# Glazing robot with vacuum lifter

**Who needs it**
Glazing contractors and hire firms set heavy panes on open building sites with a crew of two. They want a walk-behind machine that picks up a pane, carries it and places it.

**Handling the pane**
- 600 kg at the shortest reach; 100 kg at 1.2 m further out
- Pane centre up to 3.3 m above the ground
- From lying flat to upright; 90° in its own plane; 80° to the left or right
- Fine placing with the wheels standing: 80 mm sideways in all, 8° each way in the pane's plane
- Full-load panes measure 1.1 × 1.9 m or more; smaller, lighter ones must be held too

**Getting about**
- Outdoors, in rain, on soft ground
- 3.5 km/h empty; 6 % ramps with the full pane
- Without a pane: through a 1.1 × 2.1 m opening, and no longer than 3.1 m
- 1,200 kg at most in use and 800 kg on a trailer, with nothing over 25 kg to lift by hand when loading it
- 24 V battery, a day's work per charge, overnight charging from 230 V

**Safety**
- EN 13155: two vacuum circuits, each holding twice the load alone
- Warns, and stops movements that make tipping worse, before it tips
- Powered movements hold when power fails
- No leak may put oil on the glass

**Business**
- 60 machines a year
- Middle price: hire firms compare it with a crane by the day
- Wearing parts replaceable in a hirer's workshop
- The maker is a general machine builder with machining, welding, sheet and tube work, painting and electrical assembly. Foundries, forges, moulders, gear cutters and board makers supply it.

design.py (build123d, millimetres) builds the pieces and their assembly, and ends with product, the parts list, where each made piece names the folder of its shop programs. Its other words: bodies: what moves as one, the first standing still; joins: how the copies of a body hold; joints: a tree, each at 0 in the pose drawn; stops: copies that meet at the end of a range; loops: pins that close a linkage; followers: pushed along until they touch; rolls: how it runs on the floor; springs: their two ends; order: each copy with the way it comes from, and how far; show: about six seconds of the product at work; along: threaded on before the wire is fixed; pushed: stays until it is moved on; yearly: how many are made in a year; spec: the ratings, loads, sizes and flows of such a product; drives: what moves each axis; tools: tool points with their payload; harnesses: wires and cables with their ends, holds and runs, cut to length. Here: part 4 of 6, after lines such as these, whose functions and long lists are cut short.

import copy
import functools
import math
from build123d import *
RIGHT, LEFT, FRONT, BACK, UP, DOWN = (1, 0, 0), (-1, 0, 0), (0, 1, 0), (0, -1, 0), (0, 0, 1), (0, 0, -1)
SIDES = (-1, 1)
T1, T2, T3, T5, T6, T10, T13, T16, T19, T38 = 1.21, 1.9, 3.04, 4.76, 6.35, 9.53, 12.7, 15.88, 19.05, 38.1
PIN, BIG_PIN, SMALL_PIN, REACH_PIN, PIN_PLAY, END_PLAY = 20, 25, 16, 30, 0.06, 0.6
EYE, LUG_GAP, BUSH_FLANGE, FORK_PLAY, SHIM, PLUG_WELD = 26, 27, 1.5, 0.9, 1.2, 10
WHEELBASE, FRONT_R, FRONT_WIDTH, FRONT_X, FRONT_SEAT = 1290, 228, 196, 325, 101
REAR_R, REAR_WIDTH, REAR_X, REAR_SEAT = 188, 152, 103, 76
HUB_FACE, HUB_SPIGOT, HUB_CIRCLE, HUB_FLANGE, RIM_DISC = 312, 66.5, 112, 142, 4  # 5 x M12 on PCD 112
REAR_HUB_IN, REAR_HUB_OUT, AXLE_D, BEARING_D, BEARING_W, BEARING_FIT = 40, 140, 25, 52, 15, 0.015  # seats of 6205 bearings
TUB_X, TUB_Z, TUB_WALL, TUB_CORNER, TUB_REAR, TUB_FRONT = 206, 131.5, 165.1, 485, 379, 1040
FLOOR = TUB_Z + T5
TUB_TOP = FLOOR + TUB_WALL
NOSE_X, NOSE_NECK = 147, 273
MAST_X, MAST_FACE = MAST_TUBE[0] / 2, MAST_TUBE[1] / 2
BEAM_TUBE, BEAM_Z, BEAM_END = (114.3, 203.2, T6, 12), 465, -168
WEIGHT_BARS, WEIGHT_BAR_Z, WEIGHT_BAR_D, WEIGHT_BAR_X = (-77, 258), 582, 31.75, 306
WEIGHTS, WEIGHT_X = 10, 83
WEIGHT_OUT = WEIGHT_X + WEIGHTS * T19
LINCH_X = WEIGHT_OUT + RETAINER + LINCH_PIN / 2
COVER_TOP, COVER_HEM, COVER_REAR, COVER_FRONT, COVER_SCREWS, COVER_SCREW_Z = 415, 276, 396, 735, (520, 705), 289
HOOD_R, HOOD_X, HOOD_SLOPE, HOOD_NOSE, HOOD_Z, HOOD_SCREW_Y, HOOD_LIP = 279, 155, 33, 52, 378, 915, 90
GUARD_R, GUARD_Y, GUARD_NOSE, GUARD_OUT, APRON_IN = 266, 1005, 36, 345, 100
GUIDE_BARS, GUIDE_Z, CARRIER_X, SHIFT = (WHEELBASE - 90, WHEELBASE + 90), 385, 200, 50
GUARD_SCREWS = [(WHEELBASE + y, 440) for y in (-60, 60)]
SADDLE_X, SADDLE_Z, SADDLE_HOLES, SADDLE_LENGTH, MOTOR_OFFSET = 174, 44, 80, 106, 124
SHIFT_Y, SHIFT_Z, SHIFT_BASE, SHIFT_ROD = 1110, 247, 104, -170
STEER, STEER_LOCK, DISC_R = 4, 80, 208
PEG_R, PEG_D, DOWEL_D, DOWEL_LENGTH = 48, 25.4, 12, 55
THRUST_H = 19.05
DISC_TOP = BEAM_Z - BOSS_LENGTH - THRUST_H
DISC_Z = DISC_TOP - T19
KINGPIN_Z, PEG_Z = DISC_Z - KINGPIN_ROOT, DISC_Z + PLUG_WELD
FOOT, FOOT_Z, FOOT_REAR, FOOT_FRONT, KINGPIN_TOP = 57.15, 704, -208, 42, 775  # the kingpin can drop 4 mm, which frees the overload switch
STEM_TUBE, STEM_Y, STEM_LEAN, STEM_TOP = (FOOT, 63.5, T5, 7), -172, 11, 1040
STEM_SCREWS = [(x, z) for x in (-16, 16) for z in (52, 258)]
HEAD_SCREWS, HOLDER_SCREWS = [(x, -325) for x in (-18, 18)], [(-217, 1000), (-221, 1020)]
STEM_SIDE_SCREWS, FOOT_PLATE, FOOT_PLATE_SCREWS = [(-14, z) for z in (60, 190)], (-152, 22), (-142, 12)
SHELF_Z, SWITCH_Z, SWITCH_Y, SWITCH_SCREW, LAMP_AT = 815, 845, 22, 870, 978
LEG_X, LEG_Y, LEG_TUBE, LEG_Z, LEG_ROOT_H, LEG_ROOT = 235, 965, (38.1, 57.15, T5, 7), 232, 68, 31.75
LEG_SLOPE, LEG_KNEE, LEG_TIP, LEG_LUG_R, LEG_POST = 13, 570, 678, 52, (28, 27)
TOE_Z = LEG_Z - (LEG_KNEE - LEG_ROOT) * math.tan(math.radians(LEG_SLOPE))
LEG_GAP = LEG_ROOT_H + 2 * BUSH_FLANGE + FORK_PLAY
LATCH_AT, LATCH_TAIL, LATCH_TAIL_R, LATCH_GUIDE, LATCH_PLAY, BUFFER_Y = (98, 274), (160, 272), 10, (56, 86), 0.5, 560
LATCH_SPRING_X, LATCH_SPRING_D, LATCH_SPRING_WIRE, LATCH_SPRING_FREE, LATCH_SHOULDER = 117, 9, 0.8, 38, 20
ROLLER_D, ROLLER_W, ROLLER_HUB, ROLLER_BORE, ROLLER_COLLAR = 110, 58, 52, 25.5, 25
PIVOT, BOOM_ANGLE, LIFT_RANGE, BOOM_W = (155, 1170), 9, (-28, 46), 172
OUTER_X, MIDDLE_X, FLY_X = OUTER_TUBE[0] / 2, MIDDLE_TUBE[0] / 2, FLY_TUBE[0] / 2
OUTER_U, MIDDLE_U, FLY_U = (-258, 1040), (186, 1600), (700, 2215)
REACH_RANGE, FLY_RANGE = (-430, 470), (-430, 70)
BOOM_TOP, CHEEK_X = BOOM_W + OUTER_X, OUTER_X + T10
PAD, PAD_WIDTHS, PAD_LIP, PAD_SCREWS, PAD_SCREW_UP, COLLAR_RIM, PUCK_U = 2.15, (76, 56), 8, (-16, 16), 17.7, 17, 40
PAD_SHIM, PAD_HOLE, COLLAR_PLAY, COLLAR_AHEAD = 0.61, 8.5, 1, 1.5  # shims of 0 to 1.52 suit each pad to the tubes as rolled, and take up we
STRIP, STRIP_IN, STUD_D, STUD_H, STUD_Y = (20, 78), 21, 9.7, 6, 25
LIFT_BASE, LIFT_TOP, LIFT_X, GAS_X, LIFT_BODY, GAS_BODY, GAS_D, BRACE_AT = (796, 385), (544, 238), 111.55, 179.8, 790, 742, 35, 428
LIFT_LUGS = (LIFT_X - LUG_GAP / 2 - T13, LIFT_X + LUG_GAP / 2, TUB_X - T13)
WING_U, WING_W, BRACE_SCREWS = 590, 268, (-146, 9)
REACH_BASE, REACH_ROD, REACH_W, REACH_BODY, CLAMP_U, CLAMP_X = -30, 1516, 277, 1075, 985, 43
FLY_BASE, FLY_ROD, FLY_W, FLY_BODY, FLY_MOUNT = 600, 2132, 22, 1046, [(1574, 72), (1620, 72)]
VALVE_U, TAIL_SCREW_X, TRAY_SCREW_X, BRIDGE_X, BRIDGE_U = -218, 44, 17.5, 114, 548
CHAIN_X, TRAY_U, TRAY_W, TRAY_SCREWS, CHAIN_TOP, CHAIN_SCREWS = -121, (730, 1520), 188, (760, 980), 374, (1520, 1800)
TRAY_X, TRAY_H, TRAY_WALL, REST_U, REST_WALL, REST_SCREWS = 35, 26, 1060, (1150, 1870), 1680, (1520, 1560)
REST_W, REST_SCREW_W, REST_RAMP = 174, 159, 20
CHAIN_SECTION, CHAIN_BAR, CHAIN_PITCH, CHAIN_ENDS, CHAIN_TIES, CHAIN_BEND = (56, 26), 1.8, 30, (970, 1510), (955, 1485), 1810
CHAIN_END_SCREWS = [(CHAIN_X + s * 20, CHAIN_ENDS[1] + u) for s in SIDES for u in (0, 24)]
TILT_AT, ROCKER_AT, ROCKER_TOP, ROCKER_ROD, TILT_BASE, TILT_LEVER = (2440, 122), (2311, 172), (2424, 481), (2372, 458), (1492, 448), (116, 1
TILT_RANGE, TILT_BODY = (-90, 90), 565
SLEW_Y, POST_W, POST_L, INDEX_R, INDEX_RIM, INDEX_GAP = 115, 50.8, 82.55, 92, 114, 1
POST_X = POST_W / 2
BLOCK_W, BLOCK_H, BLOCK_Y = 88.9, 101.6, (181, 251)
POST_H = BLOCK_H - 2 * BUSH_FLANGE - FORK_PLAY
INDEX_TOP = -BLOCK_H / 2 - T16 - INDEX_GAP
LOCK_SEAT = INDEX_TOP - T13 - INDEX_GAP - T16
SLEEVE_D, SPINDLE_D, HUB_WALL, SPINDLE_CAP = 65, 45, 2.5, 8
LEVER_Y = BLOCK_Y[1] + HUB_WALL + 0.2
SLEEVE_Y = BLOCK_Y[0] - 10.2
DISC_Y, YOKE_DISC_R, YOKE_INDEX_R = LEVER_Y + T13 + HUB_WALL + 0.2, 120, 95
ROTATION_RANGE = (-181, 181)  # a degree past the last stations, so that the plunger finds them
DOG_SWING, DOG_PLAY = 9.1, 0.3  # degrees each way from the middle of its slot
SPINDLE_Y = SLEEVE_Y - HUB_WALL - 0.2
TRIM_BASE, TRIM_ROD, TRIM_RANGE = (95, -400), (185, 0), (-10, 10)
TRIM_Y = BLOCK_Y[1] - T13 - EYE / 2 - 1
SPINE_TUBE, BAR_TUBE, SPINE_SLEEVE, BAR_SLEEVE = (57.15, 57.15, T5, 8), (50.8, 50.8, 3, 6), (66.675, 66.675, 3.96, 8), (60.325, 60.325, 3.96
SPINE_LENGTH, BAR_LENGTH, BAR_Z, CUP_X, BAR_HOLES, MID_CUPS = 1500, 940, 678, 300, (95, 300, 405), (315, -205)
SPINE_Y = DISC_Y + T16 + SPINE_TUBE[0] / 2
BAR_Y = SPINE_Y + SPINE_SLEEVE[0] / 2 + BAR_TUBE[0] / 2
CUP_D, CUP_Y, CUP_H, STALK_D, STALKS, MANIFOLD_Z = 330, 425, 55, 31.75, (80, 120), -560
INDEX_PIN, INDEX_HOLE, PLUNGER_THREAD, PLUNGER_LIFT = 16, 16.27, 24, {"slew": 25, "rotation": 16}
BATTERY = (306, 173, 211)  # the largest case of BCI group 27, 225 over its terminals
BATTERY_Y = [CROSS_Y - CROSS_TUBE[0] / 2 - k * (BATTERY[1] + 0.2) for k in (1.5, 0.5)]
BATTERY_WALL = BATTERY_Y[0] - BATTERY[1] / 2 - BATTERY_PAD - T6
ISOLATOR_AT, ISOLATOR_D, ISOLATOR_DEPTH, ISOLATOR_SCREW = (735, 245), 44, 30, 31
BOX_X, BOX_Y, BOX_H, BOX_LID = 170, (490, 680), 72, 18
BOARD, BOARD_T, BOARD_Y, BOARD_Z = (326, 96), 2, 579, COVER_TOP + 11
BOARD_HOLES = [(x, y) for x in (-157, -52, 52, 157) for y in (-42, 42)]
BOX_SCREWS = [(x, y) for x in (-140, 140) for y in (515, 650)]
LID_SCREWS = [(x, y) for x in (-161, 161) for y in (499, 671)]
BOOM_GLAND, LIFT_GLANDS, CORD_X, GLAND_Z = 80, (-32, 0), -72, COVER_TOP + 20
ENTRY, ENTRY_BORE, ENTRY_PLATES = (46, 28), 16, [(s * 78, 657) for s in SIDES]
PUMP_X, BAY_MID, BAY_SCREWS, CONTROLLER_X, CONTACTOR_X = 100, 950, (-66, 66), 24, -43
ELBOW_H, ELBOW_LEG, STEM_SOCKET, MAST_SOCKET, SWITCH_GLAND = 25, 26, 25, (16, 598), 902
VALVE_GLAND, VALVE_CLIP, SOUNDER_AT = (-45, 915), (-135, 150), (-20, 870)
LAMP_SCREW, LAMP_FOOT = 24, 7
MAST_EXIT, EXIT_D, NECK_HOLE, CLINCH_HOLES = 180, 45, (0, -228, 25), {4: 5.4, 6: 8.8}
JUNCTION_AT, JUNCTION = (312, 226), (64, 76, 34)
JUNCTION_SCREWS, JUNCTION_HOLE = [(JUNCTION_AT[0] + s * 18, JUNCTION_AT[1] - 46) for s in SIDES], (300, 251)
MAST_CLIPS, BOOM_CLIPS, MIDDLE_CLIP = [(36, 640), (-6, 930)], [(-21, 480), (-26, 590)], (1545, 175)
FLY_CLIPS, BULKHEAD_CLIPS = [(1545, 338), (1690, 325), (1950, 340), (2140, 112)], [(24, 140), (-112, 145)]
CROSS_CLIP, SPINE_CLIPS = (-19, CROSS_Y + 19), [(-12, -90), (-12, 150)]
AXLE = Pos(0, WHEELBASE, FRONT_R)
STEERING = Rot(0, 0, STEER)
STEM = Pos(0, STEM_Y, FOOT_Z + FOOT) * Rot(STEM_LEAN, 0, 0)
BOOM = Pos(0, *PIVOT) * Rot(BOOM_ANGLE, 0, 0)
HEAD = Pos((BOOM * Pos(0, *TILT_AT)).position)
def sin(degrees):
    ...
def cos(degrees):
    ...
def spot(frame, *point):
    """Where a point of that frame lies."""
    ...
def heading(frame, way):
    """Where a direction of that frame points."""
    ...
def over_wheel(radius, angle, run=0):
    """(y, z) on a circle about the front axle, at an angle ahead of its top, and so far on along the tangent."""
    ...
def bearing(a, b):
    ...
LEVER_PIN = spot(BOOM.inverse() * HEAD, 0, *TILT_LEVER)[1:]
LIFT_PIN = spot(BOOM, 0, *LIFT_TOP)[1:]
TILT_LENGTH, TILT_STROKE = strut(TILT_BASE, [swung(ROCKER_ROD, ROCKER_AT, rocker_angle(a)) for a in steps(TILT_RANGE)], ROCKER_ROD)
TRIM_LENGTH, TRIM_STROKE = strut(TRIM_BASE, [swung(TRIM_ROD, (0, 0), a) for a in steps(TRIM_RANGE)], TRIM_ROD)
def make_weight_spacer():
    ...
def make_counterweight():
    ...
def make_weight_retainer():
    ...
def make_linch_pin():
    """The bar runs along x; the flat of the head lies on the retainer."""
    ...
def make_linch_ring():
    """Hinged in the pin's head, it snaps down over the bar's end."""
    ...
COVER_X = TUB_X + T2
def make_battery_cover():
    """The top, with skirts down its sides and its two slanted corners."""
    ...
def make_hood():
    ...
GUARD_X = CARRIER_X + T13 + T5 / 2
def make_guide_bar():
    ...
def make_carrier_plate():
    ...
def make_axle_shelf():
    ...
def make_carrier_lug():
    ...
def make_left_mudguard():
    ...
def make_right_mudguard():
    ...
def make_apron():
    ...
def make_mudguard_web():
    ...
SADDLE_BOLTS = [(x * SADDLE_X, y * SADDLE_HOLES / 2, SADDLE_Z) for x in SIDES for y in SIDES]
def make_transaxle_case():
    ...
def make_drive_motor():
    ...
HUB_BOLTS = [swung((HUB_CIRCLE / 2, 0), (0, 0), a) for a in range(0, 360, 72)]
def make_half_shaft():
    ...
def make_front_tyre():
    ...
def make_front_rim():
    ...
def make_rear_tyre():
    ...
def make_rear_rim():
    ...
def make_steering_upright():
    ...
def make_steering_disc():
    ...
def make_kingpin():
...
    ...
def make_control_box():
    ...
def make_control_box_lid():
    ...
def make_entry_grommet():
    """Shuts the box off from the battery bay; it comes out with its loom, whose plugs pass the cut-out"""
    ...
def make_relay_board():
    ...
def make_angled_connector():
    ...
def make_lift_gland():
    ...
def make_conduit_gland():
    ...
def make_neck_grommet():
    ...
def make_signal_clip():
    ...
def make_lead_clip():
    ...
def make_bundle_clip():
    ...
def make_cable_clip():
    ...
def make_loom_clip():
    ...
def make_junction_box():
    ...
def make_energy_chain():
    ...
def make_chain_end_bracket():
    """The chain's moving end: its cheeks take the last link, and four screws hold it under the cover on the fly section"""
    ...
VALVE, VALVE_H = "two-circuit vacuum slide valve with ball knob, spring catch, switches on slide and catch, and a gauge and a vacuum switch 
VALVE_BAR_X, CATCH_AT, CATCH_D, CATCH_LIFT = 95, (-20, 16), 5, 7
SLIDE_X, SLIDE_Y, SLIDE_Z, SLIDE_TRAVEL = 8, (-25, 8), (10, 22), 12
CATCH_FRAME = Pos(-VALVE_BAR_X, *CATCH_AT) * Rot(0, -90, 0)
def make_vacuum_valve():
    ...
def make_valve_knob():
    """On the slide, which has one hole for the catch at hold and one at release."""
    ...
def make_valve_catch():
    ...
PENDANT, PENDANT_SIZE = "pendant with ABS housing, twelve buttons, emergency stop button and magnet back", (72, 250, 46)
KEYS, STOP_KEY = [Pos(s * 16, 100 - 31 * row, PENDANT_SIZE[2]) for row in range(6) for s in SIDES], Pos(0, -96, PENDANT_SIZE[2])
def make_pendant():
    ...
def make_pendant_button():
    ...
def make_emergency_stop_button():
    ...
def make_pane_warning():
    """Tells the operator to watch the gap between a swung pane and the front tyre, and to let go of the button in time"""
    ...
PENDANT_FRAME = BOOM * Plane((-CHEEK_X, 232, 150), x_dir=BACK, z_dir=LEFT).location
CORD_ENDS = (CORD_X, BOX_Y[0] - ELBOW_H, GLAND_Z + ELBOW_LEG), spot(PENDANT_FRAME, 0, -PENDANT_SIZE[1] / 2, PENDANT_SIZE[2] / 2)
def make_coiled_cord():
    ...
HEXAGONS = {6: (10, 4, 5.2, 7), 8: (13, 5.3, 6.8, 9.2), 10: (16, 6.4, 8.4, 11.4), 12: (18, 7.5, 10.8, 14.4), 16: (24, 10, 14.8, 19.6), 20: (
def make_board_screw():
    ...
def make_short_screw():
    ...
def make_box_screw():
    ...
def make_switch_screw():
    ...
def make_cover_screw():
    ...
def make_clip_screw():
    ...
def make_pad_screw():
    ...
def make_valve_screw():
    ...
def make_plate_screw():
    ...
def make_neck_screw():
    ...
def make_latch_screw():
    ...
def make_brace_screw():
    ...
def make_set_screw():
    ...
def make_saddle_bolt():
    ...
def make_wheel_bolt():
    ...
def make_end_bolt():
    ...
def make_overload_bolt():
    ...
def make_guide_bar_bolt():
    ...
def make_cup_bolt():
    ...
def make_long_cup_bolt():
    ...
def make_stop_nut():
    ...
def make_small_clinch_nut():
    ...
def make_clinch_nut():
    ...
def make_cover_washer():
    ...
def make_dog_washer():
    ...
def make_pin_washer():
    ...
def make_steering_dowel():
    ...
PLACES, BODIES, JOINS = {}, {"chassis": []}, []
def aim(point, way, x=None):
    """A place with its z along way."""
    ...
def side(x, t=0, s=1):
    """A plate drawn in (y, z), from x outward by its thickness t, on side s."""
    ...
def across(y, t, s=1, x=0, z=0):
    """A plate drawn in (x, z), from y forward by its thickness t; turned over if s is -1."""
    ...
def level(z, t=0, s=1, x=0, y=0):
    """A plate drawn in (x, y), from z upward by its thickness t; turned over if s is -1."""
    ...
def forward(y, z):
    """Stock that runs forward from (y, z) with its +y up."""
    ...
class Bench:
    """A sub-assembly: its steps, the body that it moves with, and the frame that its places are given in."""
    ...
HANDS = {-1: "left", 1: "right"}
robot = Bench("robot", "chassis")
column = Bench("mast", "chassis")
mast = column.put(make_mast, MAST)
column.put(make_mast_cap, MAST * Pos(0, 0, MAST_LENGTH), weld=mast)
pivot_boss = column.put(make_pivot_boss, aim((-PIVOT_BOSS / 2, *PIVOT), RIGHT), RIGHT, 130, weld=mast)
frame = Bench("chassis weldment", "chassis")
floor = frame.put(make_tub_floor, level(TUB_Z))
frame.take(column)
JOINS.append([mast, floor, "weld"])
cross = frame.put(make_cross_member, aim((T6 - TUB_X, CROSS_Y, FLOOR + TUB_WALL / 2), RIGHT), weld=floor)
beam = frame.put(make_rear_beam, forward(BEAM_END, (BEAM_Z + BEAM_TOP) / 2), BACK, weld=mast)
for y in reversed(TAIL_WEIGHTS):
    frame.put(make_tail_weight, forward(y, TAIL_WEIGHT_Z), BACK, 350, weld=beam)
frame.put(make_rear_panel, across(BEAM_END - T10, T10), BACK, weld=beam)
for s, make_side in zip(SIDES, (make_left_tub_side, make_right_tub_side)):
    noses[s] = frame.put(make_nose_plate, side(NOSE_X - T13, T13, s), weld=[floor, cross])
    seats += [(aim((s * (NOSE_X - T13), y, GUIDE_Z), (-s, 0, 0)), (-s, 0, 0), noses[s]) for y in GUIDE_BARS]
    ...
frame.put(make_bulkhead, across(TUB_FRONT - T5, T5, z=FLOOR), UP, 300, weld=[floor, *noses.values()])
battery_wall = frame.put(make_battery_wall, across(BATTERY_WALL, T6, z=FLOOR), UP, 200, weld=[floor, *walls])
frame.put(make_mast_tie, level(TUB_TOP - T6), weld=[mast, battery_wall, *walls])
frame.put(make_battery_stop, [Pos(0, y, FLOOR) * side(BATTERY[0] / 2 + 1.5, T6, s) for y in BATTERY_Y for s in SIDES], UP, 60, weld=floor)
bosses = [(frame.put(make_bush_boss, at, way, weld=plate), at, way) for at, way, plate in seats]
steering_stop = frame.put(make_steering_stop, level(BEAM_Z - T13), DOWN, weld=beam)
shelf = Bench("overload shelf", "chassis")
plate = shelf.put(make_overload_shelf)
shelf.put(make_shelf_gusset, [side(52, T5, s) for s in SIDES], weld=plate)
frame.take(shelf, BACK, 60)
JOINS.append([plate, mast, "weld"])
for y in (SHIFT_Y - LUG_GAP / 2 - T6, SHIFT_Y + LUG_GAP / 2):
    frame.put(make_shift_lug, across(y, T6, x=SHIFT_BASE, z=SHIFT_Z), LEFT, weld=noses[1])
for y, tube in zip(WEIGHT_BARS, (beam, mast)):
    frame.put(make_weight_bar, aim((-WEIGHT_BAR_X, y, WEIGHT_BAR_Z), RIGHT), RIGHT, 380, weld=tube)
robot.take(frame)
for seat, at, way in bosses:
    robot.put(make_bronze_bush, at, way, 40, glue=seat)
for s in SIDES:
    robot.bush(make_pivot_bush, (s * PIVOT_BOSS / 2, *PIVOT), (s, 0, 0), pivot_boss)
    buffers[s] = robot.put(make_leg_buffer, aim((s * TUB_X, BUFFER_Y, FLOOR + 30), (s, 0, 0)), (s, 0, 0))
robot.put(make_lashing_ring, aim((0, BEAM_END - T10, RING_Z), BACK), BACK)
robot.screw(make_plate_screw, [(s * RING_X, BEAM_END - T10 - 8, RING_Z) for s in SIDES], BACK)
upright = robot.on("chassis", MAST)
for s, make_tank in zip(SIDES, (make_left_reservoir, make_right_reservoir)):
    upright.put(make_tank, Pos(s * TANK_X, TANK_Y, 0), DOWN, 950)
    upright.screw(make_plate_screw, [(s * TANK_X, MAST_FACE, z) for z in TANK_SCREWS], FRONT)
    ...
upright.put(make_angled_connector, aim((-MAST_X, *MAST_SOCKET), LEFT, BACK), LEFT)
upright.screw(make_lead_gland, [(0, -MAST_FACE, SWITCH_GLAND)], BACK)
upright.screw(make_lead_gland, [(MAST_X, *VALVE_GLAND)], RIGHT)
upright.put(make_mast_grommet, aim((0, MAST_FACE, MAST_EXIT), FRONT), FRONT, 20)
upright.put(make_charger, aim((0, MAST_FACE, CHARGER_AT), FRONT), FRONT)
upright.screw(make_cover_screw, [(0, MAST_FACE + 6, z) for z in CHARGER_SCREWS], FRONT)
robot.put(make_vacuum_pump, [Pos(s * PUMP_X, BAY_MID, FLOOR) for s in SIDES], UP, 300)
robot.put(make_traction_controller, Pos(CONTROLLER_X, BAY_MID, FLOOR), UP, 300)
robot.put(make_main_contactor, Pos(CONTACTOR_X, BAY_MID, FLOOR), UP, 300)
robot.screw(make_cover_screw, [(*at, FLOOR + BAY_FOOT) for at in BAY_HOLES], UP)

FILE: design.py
robot.screw(make_water_trap, [Vector(s * PUMP_X, BAY_MID, FLOOR) + Vector(INTAKE) for s in SIDES], UP)
robot.put(make_battery_isolator, aim((TUB_X, *ISOLATOR_AT), RIGHT), RIGHT)
robot.screw(make_cover_screw, [(TUB_X + BAY_FOOT, ISOLATOR_AT[0] + s * ISOLATOR_SCREW, ISOLATOR_AT[1]) for s in SIDES], RIGHT)
robot.put(make_battery_pad, aim((0, BATTERY_WALL + T6, FLOOR + 130), FRONT), FRONT, glue=battery_wall)
motor_clip, shift_clip = [robot.clip(make, (x, TUB_FRONT - T5, FLOOR + z), BACK, RIGHT) for make, (x, z) in zip((make_cable_clip, make_lead_clip), BULKHEAD_CLIPS)]
trunk_clip = robot.clip(make_bundle_clip, (*CROSS_CLIP, TUB_TOP), UP, RIGHT)
robot.put(make_battery, Pos(0, BATTERY_Y[1], FLOOR) * Rot(0, 0, 180), [(0, -40, 0), (0, 0, 300)])
robot.put(make_battery, Pos(0, BATTERY_Y[0], FLOOR) * Rot(0, 0, 180), UP, 300)
battery_pad = robot.put(make_battery_pad, Pos(0, STRAP_Y, FLOOR + BATTERY[2]))
robot.put(make_battery_strap, Pos(0, STRAP_Y, FLOOR), UP, 300, glue=battery_pad)
robot.screw(make_cover_screw, [(s * STRAP_X, STRAP_Y, FLOOR + T2) for s in SIDES], UP)

# Side shift and front axle
carrier = robot.on("axle carrier")
carrier.put(make_guide_bar, [aim((-CARRIER_X, y, GUIDE_Z), RIGHT) for y in GUIDE_BARS], RIGHT, 360)
for s in SIDES:
    end = Bench(f"{HANDS[s]} carrier end", "axle carrier")
    plate = end.put(make_carrier_plate, side(CARRIER_X, T13, s))
    end.put(make_axle_shelf, level(FRONT_R + SADDLE_Z, T13, s, y=WHEELBASE), (-s, 0, 0), weld=plate)
    if s < 0:
        for y in (SHIFT_Y - LUG_GAP / 2 - T6, SHIFT_Y + LUG_GAP / 2):
            end.put(make_carrier_lug, across(y, T6, x=SHIFT_ROD, z=SHIFT_Z), RIGHT, weld=plate)
    robot.take(end, (s, 0, 0))
    carrier.screw(make_guide_bar_bolt, [(s * (CARRIER_X + T13), y, GUIDE_Z) for y in GUIDE_BARS], (s, 0, 0))
SHIFT_FRAME = aim((SHIFT_BASE, SHIFT_Y, SHIFT_Z), LEFT)
robot.on("shift barrel").unit([(make_shift_actuator_motor, SHIFT_FRAME), (make_shift_actuator_tube, SHIFT_FRAME), (make_shift_actuator_rod, SHIFT_FRAME, "shift rod")], DOWN)
robot.pin(make_clevis_pin, (SHIFT_BASE, SHIFT_Y, SHIFT_Z), FRONT)
carrier.pin(make_clevis_pin, (SHIFT_ROD, SHIFT_Y, SHIFT_Z), FRONT)
shafts = [(make_half_shaft, AXLE * aim((s * HUB_FACE, 0, 0), (s, 0, 0)), f"{HANDS[s]} front wheel") for s in SIDES]
carrier.unit([(make_transaxle_case, AXLE), (make_drive_motor, AXLE), *shafts], DOWN)
carrier.screw(make_saddle_bolt, [spot(AXLE, x, y, z + T13) for x, y, z in SADDLE_BOLTS], UP)
for s, make_guard in zip(SIDES, (make_left_mudguard, make_right_mudguard)):
    guard = Bench(f"{HANDS[s]} mudguard", "axle carrier")
    web = guard.put(make_mudguard_web, side(CARRIER_X + T13, T5, s))
    guard.put(make_guard, weld=web)
    guard.put(make_apron, Pos(APRON_IN if s > 0 else 0.4 - GUARD_X, 0, 0), weld=web)
    robot.take(guard, (s, 0, 0))
    carrier.screw(make_plate_screw, [(s * (CARRIER_X + T13 + T5), *at) for at in GUARD_SCREWS], (s, 0, 0))
    wheel = robot.on(f"{HANDS[s]} front wheel", AXLE * aim((s * FRONT_X, 0, 0), (s, 0, 0)))
    wheel.unit([(make_front_rim, Location()), (make_front_tyre, Location())])
    wheel.screw(make_wheel_bolt, [(*at, HUB_FACE - FRONT_X + RIM_DISC) for at in HUB_BOLTS], UP)

# Tiller, steering and rear wheels
tiller = Bench("tiller", "steering", STEERING)
foot = tiller.put(make_tiller_foot, Pos(0, 0, FOOT_Z + FOOT / 2))
stem = tiller.put(make_tiller_stem, STEM, weld=foot)
for s in SIDES:
    tiller.put(make_tiller_gusset, side(16, T6, s), (s, 0, 0), weld=[foot, stem])
tiller.put(make_tiller_neck, level(STEM_TOP), weld=stem)
fork = Bench("steering fork", "steering", STEERING)
turntable = fork.put(make_steering_disc, level(DISC_Z))
peg = fork.put(make_steering_peg, Pos(0, -PEG_R, PEG_Z), weld=turntable)
kingpin = fork.put(make_kingpin, level(KINGPIN_Z), UP, 120, press=turntable)
blade = fork.put(make_steering_upright, side(-T38 / 2), DOWN, 100, weld=[turntable, kingpin])
rear_axle = fork.put(make_rear_axle, aim((0, 0, REAR_R), RIGHT), RIGHT, 170, press=blade)
fork.unit([(make_thrust_bearing_shaft_ring, level(DISC_TOP)), (make_thrust_bearing_housing_ring, level(DISC_TOP + THRUST_H / 2), "chassis")], UP, 380)
fork.put(make_spring_guide, level(KINGPIN_TOP))
fork.put(make_overload_spring, level(SPRING_Z))
# The kingpin carries the spring up through the bushes and the tiller's foot; the tail's weight then compresses it against the shelf
steering = robot.on("steering", STEERING)
steering.take(tiller, BACK, 300)
steering.take(fork, DOWN, 440)
steering.put(make_steering_dowel, aim((-DOWEL_LENGTH / 2, 0, FOOT_Z + FOOT / 2), RIGHT), RIGHT, 70, press=[foot, kingpin])
for s in SIDES:
    body, hub = f"{HANDS[s]} rear wheel", STEERING * aim((0, 0, REAR_R), (s, 0, 0))
    wheel, stub = Bench(body, body, hub), robot.on("steering", hub)
    rim, _ = wheel.unit([(make_rear_rim, level(REAR_X)), (make_rear_tyre, level(REAR_X))])
    for z, way in ((REAR_HUB_IN, DOWN), (REAR_HUB_OUT - BEARING_W, UP)):
        if way == UP:
            wheel.on("steering", hub).put(make_bearing_spacer, level(REAR_HUB_IN + BEARING_W), UP, 140)
        race, inner_race = wheel.unit([(make_wheel_bearing_outer_ring, level(z)), (make_wheel_bearing_inner_ring, level(z), "steering")], way, 70)
        JOINS.extend([[race, rim, "press"], [inner_race, rear_axle, "press"]])
    stub.put(make_axle_spacer, level(T38 / 2), UP, 130)
    stub.take(wheel)
    stub.put(make_axle_cap, level(REAR_HUB_OUT))
    stub.screw(make_end_bolt, [(0, 0, REAR_HUB_OUT + END_WASHER)], UP)

# Overload sensor over the kingpin
steering.screw(make_overload_bolt, [(0, 0, SWITCH_Z - HEXAGONS[10][1])], UP, 90)  # sets the trip under a test load, and is held by its nylon patch
bracket = Bench("switch bracket", "chassis")
plate = bracket.put(make_switch_bracket)
bracket.put(make_small_clinch_nut, [aim((s * 16, SWITCH_Y + T3, SWITCH_Z + 55), FRONT) for s in SIDES], FRONT, 10, press=plate)
robot.take(bracket, LEFT, 100)
upright.screw(make_cover_screw, [(s * 12, -MAST_FACE - T3, SWITCH_SCREW) for s in SIDES], BACK)
robot.put(make_overload_switch, level(SWITCH_Z), [(0, -70, 0), (-120, 0, 0)])
robot.screw(make_switch_screw, [(s * 16, -14, SWITCH_Z + 55) for s in SIDES], BACK)

# Tiller head, cover and pendant holder
stem_back = robot.on("steering", STEERING * STEM)
stem_back.put(make_angled_connector, aim((0, -STEM_TUBE[1] / 2, STEM_SOCKET), BACK, DOWN), BACK)
stem_back.put(make_tiller_cover, across(-STEM_TUBE[1] / 2 - T3, T3), BACK)
stem_back.screw(make_cover_screw, [(x, -STEM_TUBE[1] / 2 - T3, z) for x, z in STEM_SCREWS], BACK)
stem_back.screw(make_clip_screw, [(-FOOT / 2, *at) for at in STEM_SIDE_SCREWS], LEFT)
steering.put(make_foot_plate, level(FOOT_Z + FOOT / 2) * side(FOOT / 2, T2, -1), LEFT)
steering.screw(make_short_screw, [(-FOOT / 2 - T2, y, FOOT_Z + FOOT / 2) for y in FOOT_PLATE_SCREWS], LEFT)
steering.put(make_neck_grommet, Pos(*NECK_HOLE[:2], NECK_TOP), UP, 20)
steering.put(make_pendant_holder, way=LEFT)
steering.screw(make_cover_screw, [(-FOOT / 2 - T2, *at) for at in HOLDER_SCREWS], LEFT)
handles = [(make_tiller_grip, THROTTLE * level(0, 0, s)) for s in SIDES] + [(make_throttle_butterfly, THROTTLE * side(60, 28, s)) for s in SIDES]
steering.unit([(make_tiller_head, Location()), (make_belly_switch, Location()), (make_tiller_keys, Pos(0, -375, 1120.25) * Rot(-14.66, 0, 0)), *handles])
steering.screw(make_neck_screw, [(*at, STEM_TOP) for at in HEAD_SCREWS], DOWN)

# Lamp and buzzer, on the ends of the loom
upright.put(make_warning_lamp, aim((0, -MAST_FACE, LAMP_AT), BACK), BACK)
upright.screw(make_box_screw, [(s * LAMP_SCREW, -MAST_FACE - LAMP_FOOT, LAMP_AT) for s in SIDES], BACK)
upright.put(make_warning_buzzer, aim((MAST_X, *SOUNDER_AT), RIGHT, FRONT), RIGHT)
upright.screw(make_box_screw, [(MAST_X + LAMP_FOOT, SOUNDER_AT[0] + s * LAMP_SCREW, SOUNDER_AT[1]) for s in SIDES], RIGHT)

# Battery cover and control box
cover = Bench("battery cover", "chassis")
plate = cover.put(make_battery_cover, level(COVER_TOP))
cover.put(make_small_clinch_nut, [aim((*at, COVER_TOP - T2), DOWN) for at in BOX_SCREWS], DOWN, 10, press=plate)
robot.take(cover, [(0, 0, 145), (-450, 0, 0)])
for s in SIDES:
    robot.screw(make_cover_screw, [(s * COVER_X, y, COVER_SCREW_Z) for y in COVER_SCREWS], (s, 0, 0))
control_box = robot.put(make_control_box, level(COVER_TOP))
robot.screw(make_box_screw, [(*at, COVER_TOP + 4) for at in BOX_SCREWS], UP)
entries = robot.put(make_entry_grommet, [Pos(*at, COVER_TOP) for at in ENTRY_PLATES], UP, 90, snap=control_box)
robot.screw(make_conduit_gland, [(BOOM_GLAND, BOX_Y[0], GLAND_Z)], BACK)
lift_glands = robot.screw(make_lift_gland, [(x, BOX_Y[1], GLAND_Z) for x in LIFT_GLANDS], FRONT)
cord_plug = robot.put(make_angled_connector, aim((CORD_X, BOX_Y[0], GLAND_Z), BACK, UP), BACK)
robot.put(make_relay_board, level(BOARD_Z, y=BOARD_Y), UP, 90)
robot.screw(make_board_screw, [(x, BOARD_Y + y, BOARD_Z + BOARD_T) for x, y in BOARD_HOLES], UP, 90)

# Support legs
LEGS, legs = {s: Pos(s * LEG_X, LEG_Y, 0) * Rot(0, 0, 90 - s * 90) for s in SIDES}, {}

for s in SIDES:
    body = f"{HANDS[s]} leg"
    leg = Bench(body, body, LEGS[s])
    root = leg.put(make_leg_root, level(LEG_Z - LEG_ROOT_H / 2))
    tube = leg.put(make_leg_tube, LEG_FRAME, RIGHT, weld=root)
    toe = leg.put(make_leg_toe, aim((LEG_KNEE, 0, TOE_Z), RIGHT), RIGHT, weld=tube)
    leg.put(make_leg_end, aim((LEG_TIP, 0, TOE_Z), RIGHT), RIGHT, weld=toe)
    leg.put(make_latch_ear, across(T10 / 2, T10), weld=tube)
    leg.put(make_latch_guide, across(-1.5 * T10 - FORK_PLAY, T10), weld=tube)
    for way in (UP, DOWN):
        leg.bush(make_link_bush, (0, 0, LEG_Z + way[2] * LEG_ROOT_H / 2), way, root)
    leg.screw(make_short_screw, LATCH_SEATS[:1], LEG_UP)
    spring = leg.put(make_latch_spring, aim(LATCH_SEATS[0], LEG_UP), LEG_UP)
    catch = Bench(f"{HANDS[s]} latch", f"{HANDS[s]} latch", LEGS[s])
    latch = catch.put(make_leg_latch, across(-T10 / 2, T10))
    catch.screw(make_short_screw, LATCH_SEATS[1:], tuple(-Vector(LEG_UP)))
    leg.take(catch, LEG_UP, 60)
    leg.screw(make_latch_screw, [(LATCH_AT[0], 1.5 * T10 - LATCH_SHOULDER, LATCH_AT[1])], BACK)
    leg.screw(make_stop_nut, [(LATCH_AT[0], 1.5 * T10, LATCH_AT[1])], FRONT)
    leg.put(make_roller_axle, aim((LEG_END, 0, TOE_Z), RIGHT), RIGHT)
    leg.on(f"{HANDS[s]} roller", LEGS[s]).put(make_leg_roller, aim((LEG_END + ROLLER_COLLAR + FORK_PLAY / 2, 0, TOE_Z), RIGHT), RIGHT)
    leg.put(make_pin_washer, aim((LEG_END + ROLLER_AXLE, 0, TOE_Z), RIGHT), RIGHT)
    leg.screw(make_cup_bolt, [(LEG_END + ROLLER_AXLE + 3, 0, TOE_Z)], RIGHT, 120)
    hinge = robot.on("chassis", LEGS[s])
    hinge.take(leg, RIGHT, 100)
    top = LEG_Z + LEG_GAP / 2 + T10
    hinge.screw(make_leg_pin, [(0, 0, 2 * LEG_Z - top)], DOWN, 125)
    hinge.put(make_eye_nut, aim((0, 0, top), UP, FRONT))  # with thread lock
    legs[s] = dict(root=root, tube=tube, latch=latch, spring=spring)

# Outer boom
outer = Bench("outer boom", "boom", BOOM)
tube = outer.put(make_outer_boom, forward(OUTER_U[0], BOOM_W))
outer.put(make_outer_collar, across(OUTER_U[1] - T16, T16, z=BOOM_W), FRONT, weld=tube)
outer.put(make_tray_bracket, [level(TRAY_W - T10, y=u) for u in TRAY_SCREWS], LEFT, weld=tube)
for s in SIDES:
    out = (s, 0, 0)
    outer.put(make_tail_tab, across(OUTER_U[0], T10, s, z=BOOM_W), BACK, weld=tube)
    cheek = outer.put(make_boom_cheek, side(OUTER_X, T10, s), out, weld=tube)
    outer.put(make_pivot_doubler, side(CHEEK_X, T6, s), out, weld=cheek)
    outer.put(make_lift_boss, aim((s * CHEEK_X, *LIFT_TOP), out), out, weld=cheek)
    wing = outer.put(make_wing_front, across(WING_U, T13, s), out, weld=cheek)
    top = outer.put(make_wing_top, level(WING_W, T10, s), weld=[cheek, wing])
    for x in LIFT_LUGS[1:]:
        outer.put(make_wing_lug, side(x, T13, s), DOWN, 90, weld=[wing, top])
boom_clips = [outer.clip(make, (x, u, BOOM_W + s * OUTER_X), (0, 0, s), LEFT) for s, (x, u), make in zip(SIDES, BOOM_CLIPS, (make_bundle_clip, make_cable_clip))]
valve_clip = outer.clip(make_signal_clip, (OUTER_X, *VALVE_CLIP), RIGHT, FRONT)
boom = robot.on("boom", BOOM)
boom.take(outer)
boom.put(make_pivot_shim, [aim((s * (MAST_X + BUSH_FLANGE), 0, 0), (s, 0, 0)) for s in SIDES], BACK, 120)
boom.pin(make_boom_pin, (0, 0, 0), LEFT)

# Lift actuators and gas struts
LIFT_FRAME = Pos(0, *LIFT_BASE) * Rot(bearing(LIFT_BASE, LIFT_PIN) - 90, 0, 0)
barrels = robot.on("lift barrels", LIFT_FRAME)
for s in SIDES:
    at, beside, out = Pos(s * LIFT_X, 0, 0), Pos(s * GAS_X, 0, 0), (s, 0, 0)
    actuator = [(make_lift_actuator_motor, at), (make_lift_actuator_tube, at), (make_lift_actuator_rod, at, f"{HANDS[s]} lift rod")]
    for parts in (actuator, [(make_gas_strut_cylinder, beside), (make_gas_strut_rod, beside, f"{HANDS[s]} strut rod")]):
        barrels.unit(parts, [(0, 0, 70), (s * 220, 0, 0)])
        robot.steps[-1]["turn"] = {"at": (0, *LIFT_BASE), "axis": RIGHT, "angle": 4.5}
    robot.put(make_nose_spacer, aim((s * (LIFT_LUGS[1] + T13 + 0.3), *LIFT_BASE), out), [(0, 42, 0), (s * 200, 0, 0)])
    robot.pin(make_lift_pin, (s * (TUB_X - LIFT_GRIP / 2), *LIFT_BASE), out, lowered=True)
    boom.put(make_nose_spacer, aim((s * (LIFT_LUGS[1] + T13 + 0.3), *LIFT_TOP), out), BACK)
    boom.screw(make_lift_pin, [(s * (TUB_X + END_PLAY), *LIFT_TOP)], out, 160)  # with thread lock
for s in SIDES:
    barrels.put(make_brace_half, level(BRACE_AT) * Rot(0, 0, 90 - s * 90), (0, s, 0))
for s in SIDES:
    barrels.screw(make_brace_screw, [(s * x, s * (BRACE_W - BRACE_SINK[1]), BRACE_AT + T19 / 2) for x in BRACE_SCREWS], (0, s, 0), 70)
    barrels.screw(make_set_screw, [(x, s * BRACE_W, BRACE_AT + T19 / 2) for x in BRACE_SET_SCREWS], (0, s, 0), 20)

# Middle and fly sections
middle = Bench("middle section", "middle boom", BOOM)
tube = middle.put(make_middle_boom, forward(MIDDLE_U[0], BOOM_W))
middle.put(make_middle_collar, across(MIDDLE_U[1] - T16, T16, z=BOOM_W), FRONT, weld=tube)
cheeks = [middle.put(make_middle_cheek, side(MIDDLE_X, T10, s), (s, 0, 0), weld=tube) for s in SIDES]
middle.put(make_rest_bracket, level(REST_SCREW_W - T13 / 2), LEFT, weld=cheeks[0])
nose = Bench("fly section", "fly boom", BOOM)
tube = nose.put(make_fly_boom, forward(FLY_U[0], BOOM_W))
cheeks = [nose.put(make_fly_cheek, side(FLY_X, T13, s), (s, 0, 0), weld=tube) for s in SIDES]
nose.put(make_arm_tie, across(1492, T10, z=348), BACK, weld=cheeks)
nose.put(make_arm_tie, level(324, y=1920), DOWN, weld=cheeks)
plate = nose.put(make_chain_guide, way=LEFT, weld=cheeks[0])
nose.put(make_clinch_nut, [aim((CHAIN_SCREW_X, u, CHAIN_TOP - T3), DOWN) for u in CHAIN_SCREWS], DOWN, 10, press=plate)
middle_clip = middle.clip(make_lead_clip, (MIDDLE_X + T10, *MIDDLE_CLIP), RIGHT, FRONT)
fly_clips = [(make_loom_clip, UP), (make_lead_clip, UP), (make_cable_clip, UP), (make_cable_clip, (0, -cos(30), sin(30)))]
fly_clips = [nose.clip(make, (CHEEK_OUT, *at), RIGHT, toward) for at, (make, toward) in zip(FLY_CLIPS, fly_clips)]
for section, half, tail, host, mouth in ((middle, MIDDLE_X, MIDDLE_U[0], "boom", OUTER_U[1]), (nose, FLY_X, FLY_U[0], "middle boom", MIDDLE_U[1])):
    faces = [BOOM * Pos(0, 0, BOOM_W) * Rot(0, turn, 0) for turn in range(0, 360, 90)]
    for face in faces[1::2]:
        section.on(section.body, face).put(make_puck_shim, Pos(0, tail + PUCK_U, half))
        section.on(section.body, face).put(make_wear_puck, Pos(0, tail + PUCK_U, half + PAD_SHIM))
    for face in faces[::2]:
        strips = [(s * (half - STRIP_IN), tail + PUCK_U) for s in SIDES]
        section.on(section.body, face).put(make_strip_shim, [Pos(*at, half) for at in strips])
        section.on(section.body, face).put(make_wear_strip, [aim((*at, half + PAD_SHIM + PAD), DOWN) for at in strips])
    boom.take(section, FRONT, mouth - tail + 20)
    for face in faces:
        pads = robot.on(host, face)
        for make in (make_wide_pad_shim, make_wide_wear_pad) if section is middle else (make_pad_shim, make_wear_pad):
            pads.put(make, Pos(0, mouth + PAD_SHIM, half + PAD_PLAY), FRONT, 80)
        pads.put(make_pad_keeper, across(mouth + PAD_SHIM + PAD_LIP, T3, z=half + PAD_SCREW_UP), FRONT)
        pads.screw(make_pad_screw, [(x, mouth + PAD_SHIM + PAD_LIP + T3, half + PAD_SCREW_UP) for x in PAD_SCREWS], FRONT)

# Telescope actuators
middle, nose = robot.on("middle boom", BOOM), robot.on("fly boom", BOOM)
REACH_FRAME, FLY_FRAME = forward(REACH_BASE, REACH_W), aim((0, FLY_BASE, FLY_W), FRONT)
boom.unit([(make_reach_actuator_motor, REACH_FRAME), (make_reach_actuator_tube, REACH_FRAME), (make_reach_actuator_rod, REACH_FRAME, "middle boom")], [(0, -90, 0), (0, 0, 250)])
boom.spacers(make_cheek_spacer, (REACH_BASE, REACH_W), BACK)
boom.pin(make_reach_pin, (0, REACH_BASE, REACH_W), LEFT)
middle.spacers(make_middle_spacer, (REACH_ROD, REACH_W), FRONT)
middle.pin(make_middle_pin, (0, REACH_ROD, REACH_W), LEFT)
boom.put(make_actuator_clamp, across(CLAMP_U - T19 / 2, T19, z=BOOM_TOP), UP, 90)
boom.screw(make_pad_screw, [(s * CLAMP_X, CLAMP_U, BOOM_TOP + CLAMP_FOOT) for s in SIDES], UP)
middle.unit([(make_fly_actuator_motor, FLY_FRAME), (make_fly_actuator_tube, FLY_FRAME), (make_fly_actuator_rod, FLY_FRAME, "fly boom")], DOWN, 120)
for s in SIDES:
    middle.screw(make_end_bolt, [(s * (MIDDLE_X + T10), *at) for at in FLY_MOUNT], (s, 0, 0))
nose.spacers(make_nose_spacer, (FLY_ROD, FLY_W), DOWN)
nose.pin(make_nose_pin, (0, FLY_ROD, FLY_W), LEFT)

# Head: tilt bracket, slew fork, trim lever and the yoke's spine
bracket = Bench("tilt bracket", "head", HEAD)
post = bracket.put(make_slew_post, level(-POST_H / 2, y=SLEW_Y))
cheeks = [bracket.put(make_head_cheek, side(POST_X, T13, s), (s, 0, 0), weld=post) for s in SIDES]
tilt_boss = bracket.put(make_tilt_boss, aim((-POST_X, 0, 0), RIGHT), BACK, weld=cheeks)
index_plate = bracket.put(make_slew_index_plate, level(INDEX_TOP - T13, y=SLEW_Y), DOWN, weld=cheeks)
for s, cheek in zip(SIDES, cheeks):
    bracket.bush(make_pivot_bush, (s * (POST_X + T13), 0, 0), (s, 0, 0), [cheek, tilt_boss])
    bracket.bush(make_pivot_bush, (0, SLEW_Y, s * POST_H / 2), (0, 0, s), post)
robot.take(bracket, FRONT)
nose.shims(make_tilt_shim, TILT_AT, FRONT)
nose.pin(make_arm_pin, (0, *TILT_AT), LEFT)

COUPLER_FRAME = Pos(0, *ROCKER_TOP) * Rot(bearing(ROCKER_TOP, LEVER_PIN), 0, 0)
COUPLER_X = POST_X - BUSH_FLANGE - 0.1
rod_collars = []
for s, x in zip(SIDES, ROD_COLLARS):
    link = Bench(f"{HANDS[s]} rocker", "rocker", BOOM)
    plate = link.put(make_rocker, side(POST_X, T13, s))
    rod_collars.append(link.put(make_rod_collar, aim((x - SPACERS["rocker"] / 2, *ROCKER_ROD), RIGHT), (-s, 0, 0), weld=plate))
    link.bush(make_link_bush, (s * (POST_X + T13), *ROCKER_AT), (s, 0, 0), plate)
    nose.take(link, UP, 250)
nose.shims(make_shim, ROCKER_AT, UP)
nose.pin(make_nose_pin, (0, *ROCKER_AT), LEFT)
TILT_FRAME = Pos(0, *TILT_BASE) * Rot(bearing(TILT_BASE, ROCKER_ROD) - 90, 0, 0)
robot.on("tilt barrel", BOOM).unit([(make_tilt_actuator_motor, TILT_FRAME), (make_tilt_actuator_tube, TILT_FRAME), (make_tilt_actuator_rod, TILT_FRAME, "tilt rod")])
nose.spacers(make_arm_spacer, TILT_BASE, BACK)
nose.pin(make_arm_pin, (0, *TILT_BASE), LEFT)
rocker = robot.on("rocker", BOOM)
rocker.flush_pin(make_rod_pin, ROCKER_ROD, zip(ROD_COLLARS, rod_collars))

fork = Bench("slew fork", "slew fork", HEAD)
block = fork.put(make_hub_block, forward(BLOCK_Y[0], 0))
fork.put(make_upper_fork_lug, level(BLOCK_H / 2, y=SLEW_Y), weld=block)
lug = fork.put(make_lower_fork_lug, level(-BLOCK_H / 2 - T16, y=SLEW_Y), DOWN, weld=block)
trim_arm = fork.put(make_trim_arm, across(BLOCK_Y[1] - T13, T13), DOWN, weld=lug)
fork.put(make_slew_lock_bracket, level(LOCK_SEAT, y=SLEW_Y), BACK, weld=trim_arm)
lever = Bench("trim lever", "trim lever", HEAD)
trim_lever = lever.put(make_trim_lever, across(LEVER_Y, T13))
lever.put(make_trim_boss, aim((TRIM_ROD[0], LEVER_Y, TRIM_ROD[1]), BACK), BACK, weld=trim_lever)
quill = lever.put(make_trim_sleeve, forward(SLEEVE_Y, 0), BACK, weld=trim_lever)
for y, end, way in zip(BLOCK_Y, (SLEEVE_Y, LEVER_Y + T13), (BACK, FRONT)):
    fork.bush(make_sleeve_bush, (0, y, 0), way, block)
    lever.bush(make_spindle_bush, (0, end, 0), way, quill)
PLUNGERS = {"slew": ("slew fork", (0, SLEW_Y + INDEX_R, LOCK_SEAT), DOWN, "Slew plunger"), "rotation": ("trim lever", (YOKE_PLUNGER[0], LEVER_Y, YOKE_PLUNGER[1]), BACK, "Plunger")}
seat = aim(*PLUNGERS["rotation"][1:3])
lever.unit([(make_plunger_body, seat), (make_plunger_pin, seat, "rotation plunger")], BACK, 40)
DOG = HEAD * aim((DOG_ENDS[0][0], LEVER_Y - END_PLAY, DOG_ENDS[0][1]), FRONT)
runner = lever.on("rotation dog", DOG)
dog = runner.put(make_rotation_dog)
runner.put(make_dog_washer, level(-2), DOWN)
runner.screw(make_plate_screw, [(0, 0, -2)], DOWN)
fork.take(lever, FRONT, 100)
fork.on("trim lever", HEAD).put(make_sleeve_circlip, forward(SLEEVE_Y + CLIP_AT, 0), BACK, 20, snap=quill)
spine = Bench("spine", "yoke", HEAD)
yoke_disc = spine.put(make_yoke_disc, across(DISC_Y, T16))
tube = spine.put(make_spine, Pos(0, SPINE_Y, 0), FRONT, weld=yoke_disc)
spine.put(make_yoke_spindle, forward(SPINDLE_Y, 0), FRONT, 200, press=yoke_disc, weld=tube)
fork.take(spine, FRONT, 120)
fork.on("yoke", HEAD).put(make_spindle_cap, aim((0, SPINDLE_Y, 0), BACK), BACK, 100)
fork.on("yoke", HEAD).screw(make_end_bolt, [(0, SPINDLE_Y - SPINDLE_CAP, 0)], BACK)
TRIM_FRAME = Pos(TRIM_BASE[0], TRIM_Y, TRIM_BASE[1]) * Rot(0, 90 - bearing(TRIM_BASE, TRIM_ROD), 0) * Rot(0, 0, -90)
fork.on("trim barrel", HEAD).unit([(make_trim_actuator_motor, TRIM_FRAME), (make_trim_actuator_tube, TRIM_FRAME), (make_trim_actuator_rod, TRIM_FRAME, "trim rod")], BACK)
fork.pin(make_clevis_pin, (TRIM_BASE[0], BLOCK_Y[1] - GRIPS["Clevis pin"][1] / 2, TRIM_BASE[1]), FRONT)
fork.on("trim lever", HEAD).pin(make_trim_pin, (TRIM_ROD[0], LEVER_Y + T13 - GRIPS["Trim pin"][1] / 2, TRIM_ROD[1]), FRONT)
robot.take(fork, FRONT)
robot.on("slew fork", HEAD).pin(make_slew_pin, (0, SLEW_Y, (END_PLAY - FORK_PLAY) / 2), UP)
seat = aim(*PLUNGERS["slew"][1:3])
robot.on("slew fork", HEAD).unit([(make_slew_plunger_body, seat), (make_slew_plunger_pin, seat, "slew plunger")], DOWN, 50)
for s in SIDES:
    link = Bench(f"{HANDS[s]} coupler", f"{HANDS[s]} coupler", BOOM)
    plate = link.put(make_coupler, COUPLER_FRAME * side(COUPLER_X - T13, T13, s))
    for at in (ROCKER_TOP, LEVER_PIN):
        link.bush(make_link_bush, (s * COUPLER_X, *at), (s, 0, 0), plate)
    nose.take(link, (0, 1, 0.6), 120)
rocker.put(make_coupler_spacer, aim((-SPACERS["coupler"] / 2, *ROCKER_TOP), RIGHT), FRONT)
rocker.pin(make_link_pin, (-END_PLAY / 2, *ROCKER_TOP), LEFT)
robot.on("head", HEAD).put(make_coupler_spacer, aim((-SPACERS["coupler"] / 2, *TILT_LEVER), RIGHT))
robot.on("head", HEAD).flush_pin(make_flush_pin, TILT_LEVER, [(LEVER_CROSS_PIN, cheeks[1])])

# Crossbars and cups
yoke = robot.on("yoke", HEAD)


def slider(name, make, tube, frame):
    """A sleeve with the boss for its clamp lever."""
    bench = Bench(name, "yoke", frame)
    shell = bench.put(make)
    bench.put(make_clamp_boss, aim((0, -tube[0] / 2, 0), BACK), BACK, weld=shell)
    return bench, shell


def clamp(frame, tube, shell):
    """The lock pin and the clamp lever of a sleeve on that tube."""
    make, outer, lock = (make_spine_lock_pin, SPINE_SLEEVE, SPINE_LOCK) if tube == SPINE_TUBE else (make_bar_lock_pin, BAR_SLEEVE, BAR_LOCK)
    robot.on("yoke", frame).put(make, aim(lock_seat(outer, lock), lock[1]), lock[1], 80, snap=shell)
    robot.on("yoke", frame).put(make_clamp_lever, aim((0, -tube[0] / 2 - 20, 0), BACK, UP), BACK)


CUPS = []
for z, s in zip(MID_CUPS, (1, -1)):
    at = HEAD * Pos(0, SPINE_Y, z) * Rot(0, 0, -s * 90)
    holder, shell = slider(f"cup holder {len(CUPS) + 1}", make_spine_slider, SPINE_SLEEVE, at)
    x = s * (SPINE_SLEEVE[0] + STALK_D) / 2
    holder.on("yoke", HEAD).put(make_long_stalk, aim((x, CUP_Y, z), BACK), (s, 0, 0), weld=shell)
    yoke.take(holder, (0, 0, s), 650)
    clamp(at, SPINE_TUBE, shell)
    CUPS.append((x, z, make_long_cup_bolt, STALKS[1]))
for up, word in ((1, "upper"), (-1, "lower")):
    socket = HEAD * Pos(0, SPINE_Y, up * BAR_Z) * Rot(0, 0, -90)
    bar, shell = slider(f"{word} crossbar", make_crossbar_socket, SPINE_SLEEVE, socket)
    bar.on("yoke", HEAD).put(make_crossbar, aim((0, BAR_Y, up * BAR_Z), RIGHT), FRONT, weld=shell)
    yoke.take(bar, (0, 0, up), 160)
    clamp(socket, SPINE_TUBE, shell)
    for s in SIDES:
        at, z = HEAD * aim((s * CUP_X, BAR_Y, up * BAR_Z), RIGHT), up * BAR_Z + (BAR_SLEEVE[0] + STALK_D) / 2
        holder, shell = slider(f"cup holder {len(CUPS) + 1}", make_crossbar_slider, BAR_SLEEVE, at)
        holder.on("yoke", HEAD).put(make_short_stalk, aim((s * CUP_X, CUP_Y, z), BACK), weld=shell)
        yoke.take(holder, (s, 0, 0), 230)
        clamp(at, BAR_TUBE, shell)
        CUPS.append((s * CUP_X, z, make_cup_bolt, STALKS[0]))
    yoke.screw(make_cover_screw, [(s * BAR_STOP, BAR_Y, up * BAR_Z + BAR_TUBE[0] / 2) for s in SIDES], UP)
    for s in SIDES:
        yoke.put(make_stop_nut, aim((s * BAR_STOP, BAR_Y, up * BAR_Z + BAR_TUBE[0] / 2 - BAR_TUBE[2]), DOWN), [(0, 0, -12), (s * 40, 0, 0)])
CUP_TURNS = (-60, -30, -40, 10, -100, 20)
CUP_FRAMES = [aim((x, CUP_Y, z), FRONT) * Rot(0, 0, turn) for (x, z, _, _), turn in zip(CUPS, CUP_TURNS)]
for at, (x, z, make_bolt, length) in zip(CUP_FRAMES, CUPS):
    yoke.unit([(make_suction_cup_plate, at), (make_suction_cup_seal, at)], FRONT, 60)
    yoke.screw(make_bolt, [(x, CUP_Y - length, z)], BACK, length + 25)
yoke.put(make_yoke_manifold, aim((SPINE_TUBE[0] / 2, SPINE_Y, MANIFOLD_Z), RIGHT), RIGHT)
yoke.screw(make_cover_screw, [(SPINE_TUBE[0] / 2 + 5, SPINE_Y, MANIFOLD_Z + s * 32) for s in SIDES], RIGHT)
spine_clips = [yoke.clip(make_cable_clip, (SPINE_TUBE[0] / 2, SPINE_Y + y, z), RIGHT, FRONT) for y, z in SPINE_CLIPS]

# Fittings of the boom
boom.put(make_tail_cover, across(OUTER_U[0] - T6, T6, z=BOOM_W), BACK)
for make, rise in ((make_cover_washer, 0), (make_plate_screw, 1.6)):
    boom.screw(make, [(s * TAIL_SCREW_X, OUTER_U[0] - T6 - rise, BOOM_W) for s in SIDES], BACK)
VALVE_FRAME = BOOM * level(BOOM_TOP, y=VALVE_U)
valve, valve_knob, valve_catch = robot.on("boom", VALVE_FRAME).unit([(make_vacuum_valve, Location()), (make_valve_knob, Location(), "valve slide"), (make_valve_catch, CATCH_FRAME, "valve catch")])
boom.screw(make_valve_screw, [(s * CLAMP_X, VALVE_U, BOOM_TOP + VALVE_H) for s in SIDES], UP)
boom.put(make_chain_tray, level(TRAY_W, x=CHAIN_X), LEFT)
middle.put(make_chain_rest, level(REST_W, x=CHAIN_X), LEFT)

middle.screw(make_cover_screw, [(CHAIN_X + TRAY_X - T2, u, REST_SCREW_W) for u in REST_SCREWS], LEFT)
boom.unit([(make_energy_chain, Pos(CHAIN_X, 0, 0)), (make_chain_end_bracket, Location(), "fly boom")], [(0, 0, 30), (-100, 0, 0)])
boom.screw(make_cover_screw, [(CHAIN_X + s * TRAY_SCREW_X, u, TRAY_W + T2 + rise) for s in SIDES for u, rise in zip(TRAY_SCREWS, (0, CHAIN_BAR))], UP)
boom.put(make_junction_box, aim((-CHEEK_X, 2 * JUNCTION_AT[0], 0), LEFT, BACK), LEFT)
boom.screw(make_cover_screw, [(-CHEEK_X - 4, *at) for at in JUNCTION_SCREWS], LEFT)
nose.put(make_chain_cover, way=LEFT, travel=100)
nose.screw(make_cover_screw, [(CHAIN_SCREW_X, u, CHAIN_TOP + T2) for u in CHAIN_SCREWS], UP)
nose.screw(make_short_screw, [(*at, CHAIN_TOP + T2) for at in CHAIN_END_SCREWS], UP)
keys = [(make_pendant_button, at) for at in KEYS]
pendant = robot.on("boom", PENDANT_FRAME).unit([(make_pendant, Location()), (make_emergency_stop_button, STOP_KEY), *keys])[0]
JOINS.append([pendant, "Boom cheek-1", "magnet"])
robot.on("boom", PENDANT_FRAME).put(make_pane_warning, aim((PENDANT_SIZE[0] / 2, 0, PENDANT_SIZE[2] / 2), RIGHT), RIGHT, glue=pendant)

# Lid, cord, hood and counterweights
robot.put(make_control_box_lid, level(COVER_TOP + BOX_H))
robot.screw(make_box_screw, [(*at, COVER_TOP + BOX_H + 4) for at in LID_SCREWS], UP)
robot.put(make_coiled_cord, Plane(CORD_ENDS[0], z_dir=Vector(CORD_ENDS[1]) - Vector(CORD_ENDS[0])).location, LEFT, solder=cord_plug)
robot.put(make_hood, way=[(0, 0, 5), (0, 40, 22), (0, 60, 40), (0, 100, 150)])
robot.screw(make_cover_screw, [(s * (NOSE_X - T13 / 2), HOOD_SCREW_Y, HOOD_Z + T1) for s in SIDES], UP, 15)
robot.screw(make_cover_screw, [(s * (NOSE_X - T13 / 2), *over_wheel(HOOD_R + T1, HOOD_NOSE, 55)) for s in SIDES], (0, sin(HOOD_NOSE), cos(HOOD_NOSE)))
boom.put(make_cable_bridge)
boom.screw(make_cover_screw, [(s * BRIDGE_X, BRIDGE_U, WING_W + T10 + T2) for s in SIDES], UP)
for s in SIDES:
    out = (s, 0, 0)
    robot.put(make_weight_spacer, [aim((s * MAST_X, y, WEIGHT_BAR_Z), out) for y in WEIGHT_BARS], out, 260)
    for k in range(WEIGHTS):
        robot.put(make_counterweight, side(WEIGHT_X + k * T19, T19, s), out, 240)
    robot.put(make_weight_retainer, [aim((s * WEIGHT_OUT, y, WEIGHT_BAR_Z), out) for y in WEIGHT_BARS], out)
    for make, way in ((make_linch_pin, UP), (make_linch_ring, out)):
        robot.put(make, [Pos(s * LINCH_X, y, WEIGHT_BAR_Z) * Rot(0, 0, 90 - s * 90) for y in WEIGHT_BARS], way)

# ---------------------------------------------------------------- joints


def joint(name, kind, on, moves, at, axis, limits=None, **more):
    return {"name": name, "type": kind, "on": on, "moves": moves, "at": at, "axis": axis, **({"range": list(limits)} if limits else {}), **more}


def stop(name, at, *between):
    return {"joint": name, "at": at, "between": between}


def drive(name, unit, lever=None, count=1):
    """What so many actuators give at a slide, or at a hinge by a lever in mm."""
    newtons, speed, _ = RATINGS[unit]
    rated, speed = (count * newtons * lever / 1000, math.degrees(speed / lever)) if lever else (newtons, speed)
    return {"joint": name, "by": [f"{unit} actuator tube-1", f"{unit} actuator rod-1"], "rated": round(rated), "peak": round(1.3 * rated), "speed": round(speed, 2), "brake": True}


ALONG_BOOM = heading(BOOM, FRONT)
STEER_RANGE = (-STEER_LOCK - STEER, STEER_LOCK - STEER)
JOINTS = [
    # The kingpin also slides 4 mm in its bushes, which works the overload switch
    joint("steering", "hinge", "chassis", "steering", (0, 0, BEAM_Z), UP, STEER_RANGE, holds_by="hand"),
    joint("side shift", "slide", "chassis", "axle carrier", (0, GUIDE_BARS[0], GUIDE_Z), RIGHT, (-SHIFT, SHIFT)),
    joint("shift swing", "hinge", "chassis", "shift barrel", (SHIFT_BASE, SHIFT_Y, SHIFT_Z), FRONT),
    joint("shift rod", "slide", "shift barrel", "shift rod", spot(SHIFT_FRAME, 0, 0, SHIFT_BODY), LEFT, (-SHIFT, SHIFT)),
    # Low and drawn in, the yoke can meet the front wheels: the operator runs the boom out first
    joint("lift", "hinge", "chassis", "boom", (0, *PIVOT), RIGHT, LIFT_RANGE),
    joint("lift swing", "hinge", "chassis", "lift barrels", (0, *LIFT_BASE), RIGHT),
    joint("telescope", "slide", "boom", "middle boom", spot(BOOM, 0, OUTER_U[1], BOOM_W), ALONG_BOOM, REACH_RANGE),
    joint("fly", "slide", "middle boom", "fly boom", spot(BOOM, 0, MIDDLE_U[1], BOOM_W), ALONG_BOOM, FLY_RANGE),
    joint("tilt", "hinge", "fly boom", "head", spot(HEAD, 0, 0, 0), RIGHT, TILT_RANGE),
    joint("rocker", "hinge", "fly boom", "rocker", spot(BOOM, 0, *ROCKER_AT), RIGHT),
    joint("tilt swing", "hinge", "fly boom", "tilt barrel", spot(BOOM, 0, *TILT_BASE), RIGHT),
    joint("tilt rod", "slide", "tilt barrel", "tilt rod", spot(BOOM * TILT_FRAME, 0, 0, TILT_BODY), heading(BOOM * TILT_FRAME, UP), TILT_STROKE),
    joint("slew", "hinge", "head", "slew fork", spot(HEAD, 0, SLEW_Y, 0), UP, (-90, 90), after={"slew plunger": PLUNGER_LIFT["slew"]}, holds_by=["Slew plunger pin-1", index_plate]),
    joint("trim", "hinge", "slew fork", "trim lever", spot(HEAD, 0, BLOCK_Y[1], 0), BACK, TRIM_RANGE),
    joint("trim swing", "hinge", "slew fork", "trim barrel", spot(HEAD * TRIM_FRAME, 0, 0, 0), BACK),
    joint("trim rod", "slide", "trim barrel", "trim rod", spot(HEAD * TRIM_FRAME, 0, 0, TRIM_BODY), heading(HEAD * TRIM_FRAME, UP), TRIM_STROKE),
    joint("rotation", "hinge", "trim lever", "yoke", spot(HEAD, 0, LEVER_Y, 0), BACK, ROTATION_RANGE, after={"rotation plunger": PLUNGER_LIFT["rotation"]}, holds_by=["Plunger pin-1", yoke_disc]),
    joint("rotation dog", "hinge", "trim lever", "rotation dog", spot(HEAD, 0, LEVER_Y + T13 / 2, 0), BACK, (0, 2 * DOG_SWING)),
    joint("valve catch", "slide", "boom", "valve catch", spot(VALVE_FRAME, -VALVE_BAR_X, *CATCH_AT), LEFT, (0, CATCH_LIFT), holds_by=[valve, valve_catch]),
    joint("release", "slide", "boom", "valve slide", spot(VALVE_FRAME, 0, 0, CATCH_AT[1]), heading(BOOM, BACK), (0, SLIDE_TRAVEL), after={"valve catch": CATCH_LIFT}, holds_by=[valve_catch, valve_knob]),
    *[joint(f"{name} plunger", "slide", body, f"{name} plunger", spot(HEAD, *point), way, (0, PLUNGER_LIFT[name]), holds_by=[f"{unit} body-1", f"{unit} pin-1"]) for name, (body, point, way, unit) in PLUNGERS.items()],
]
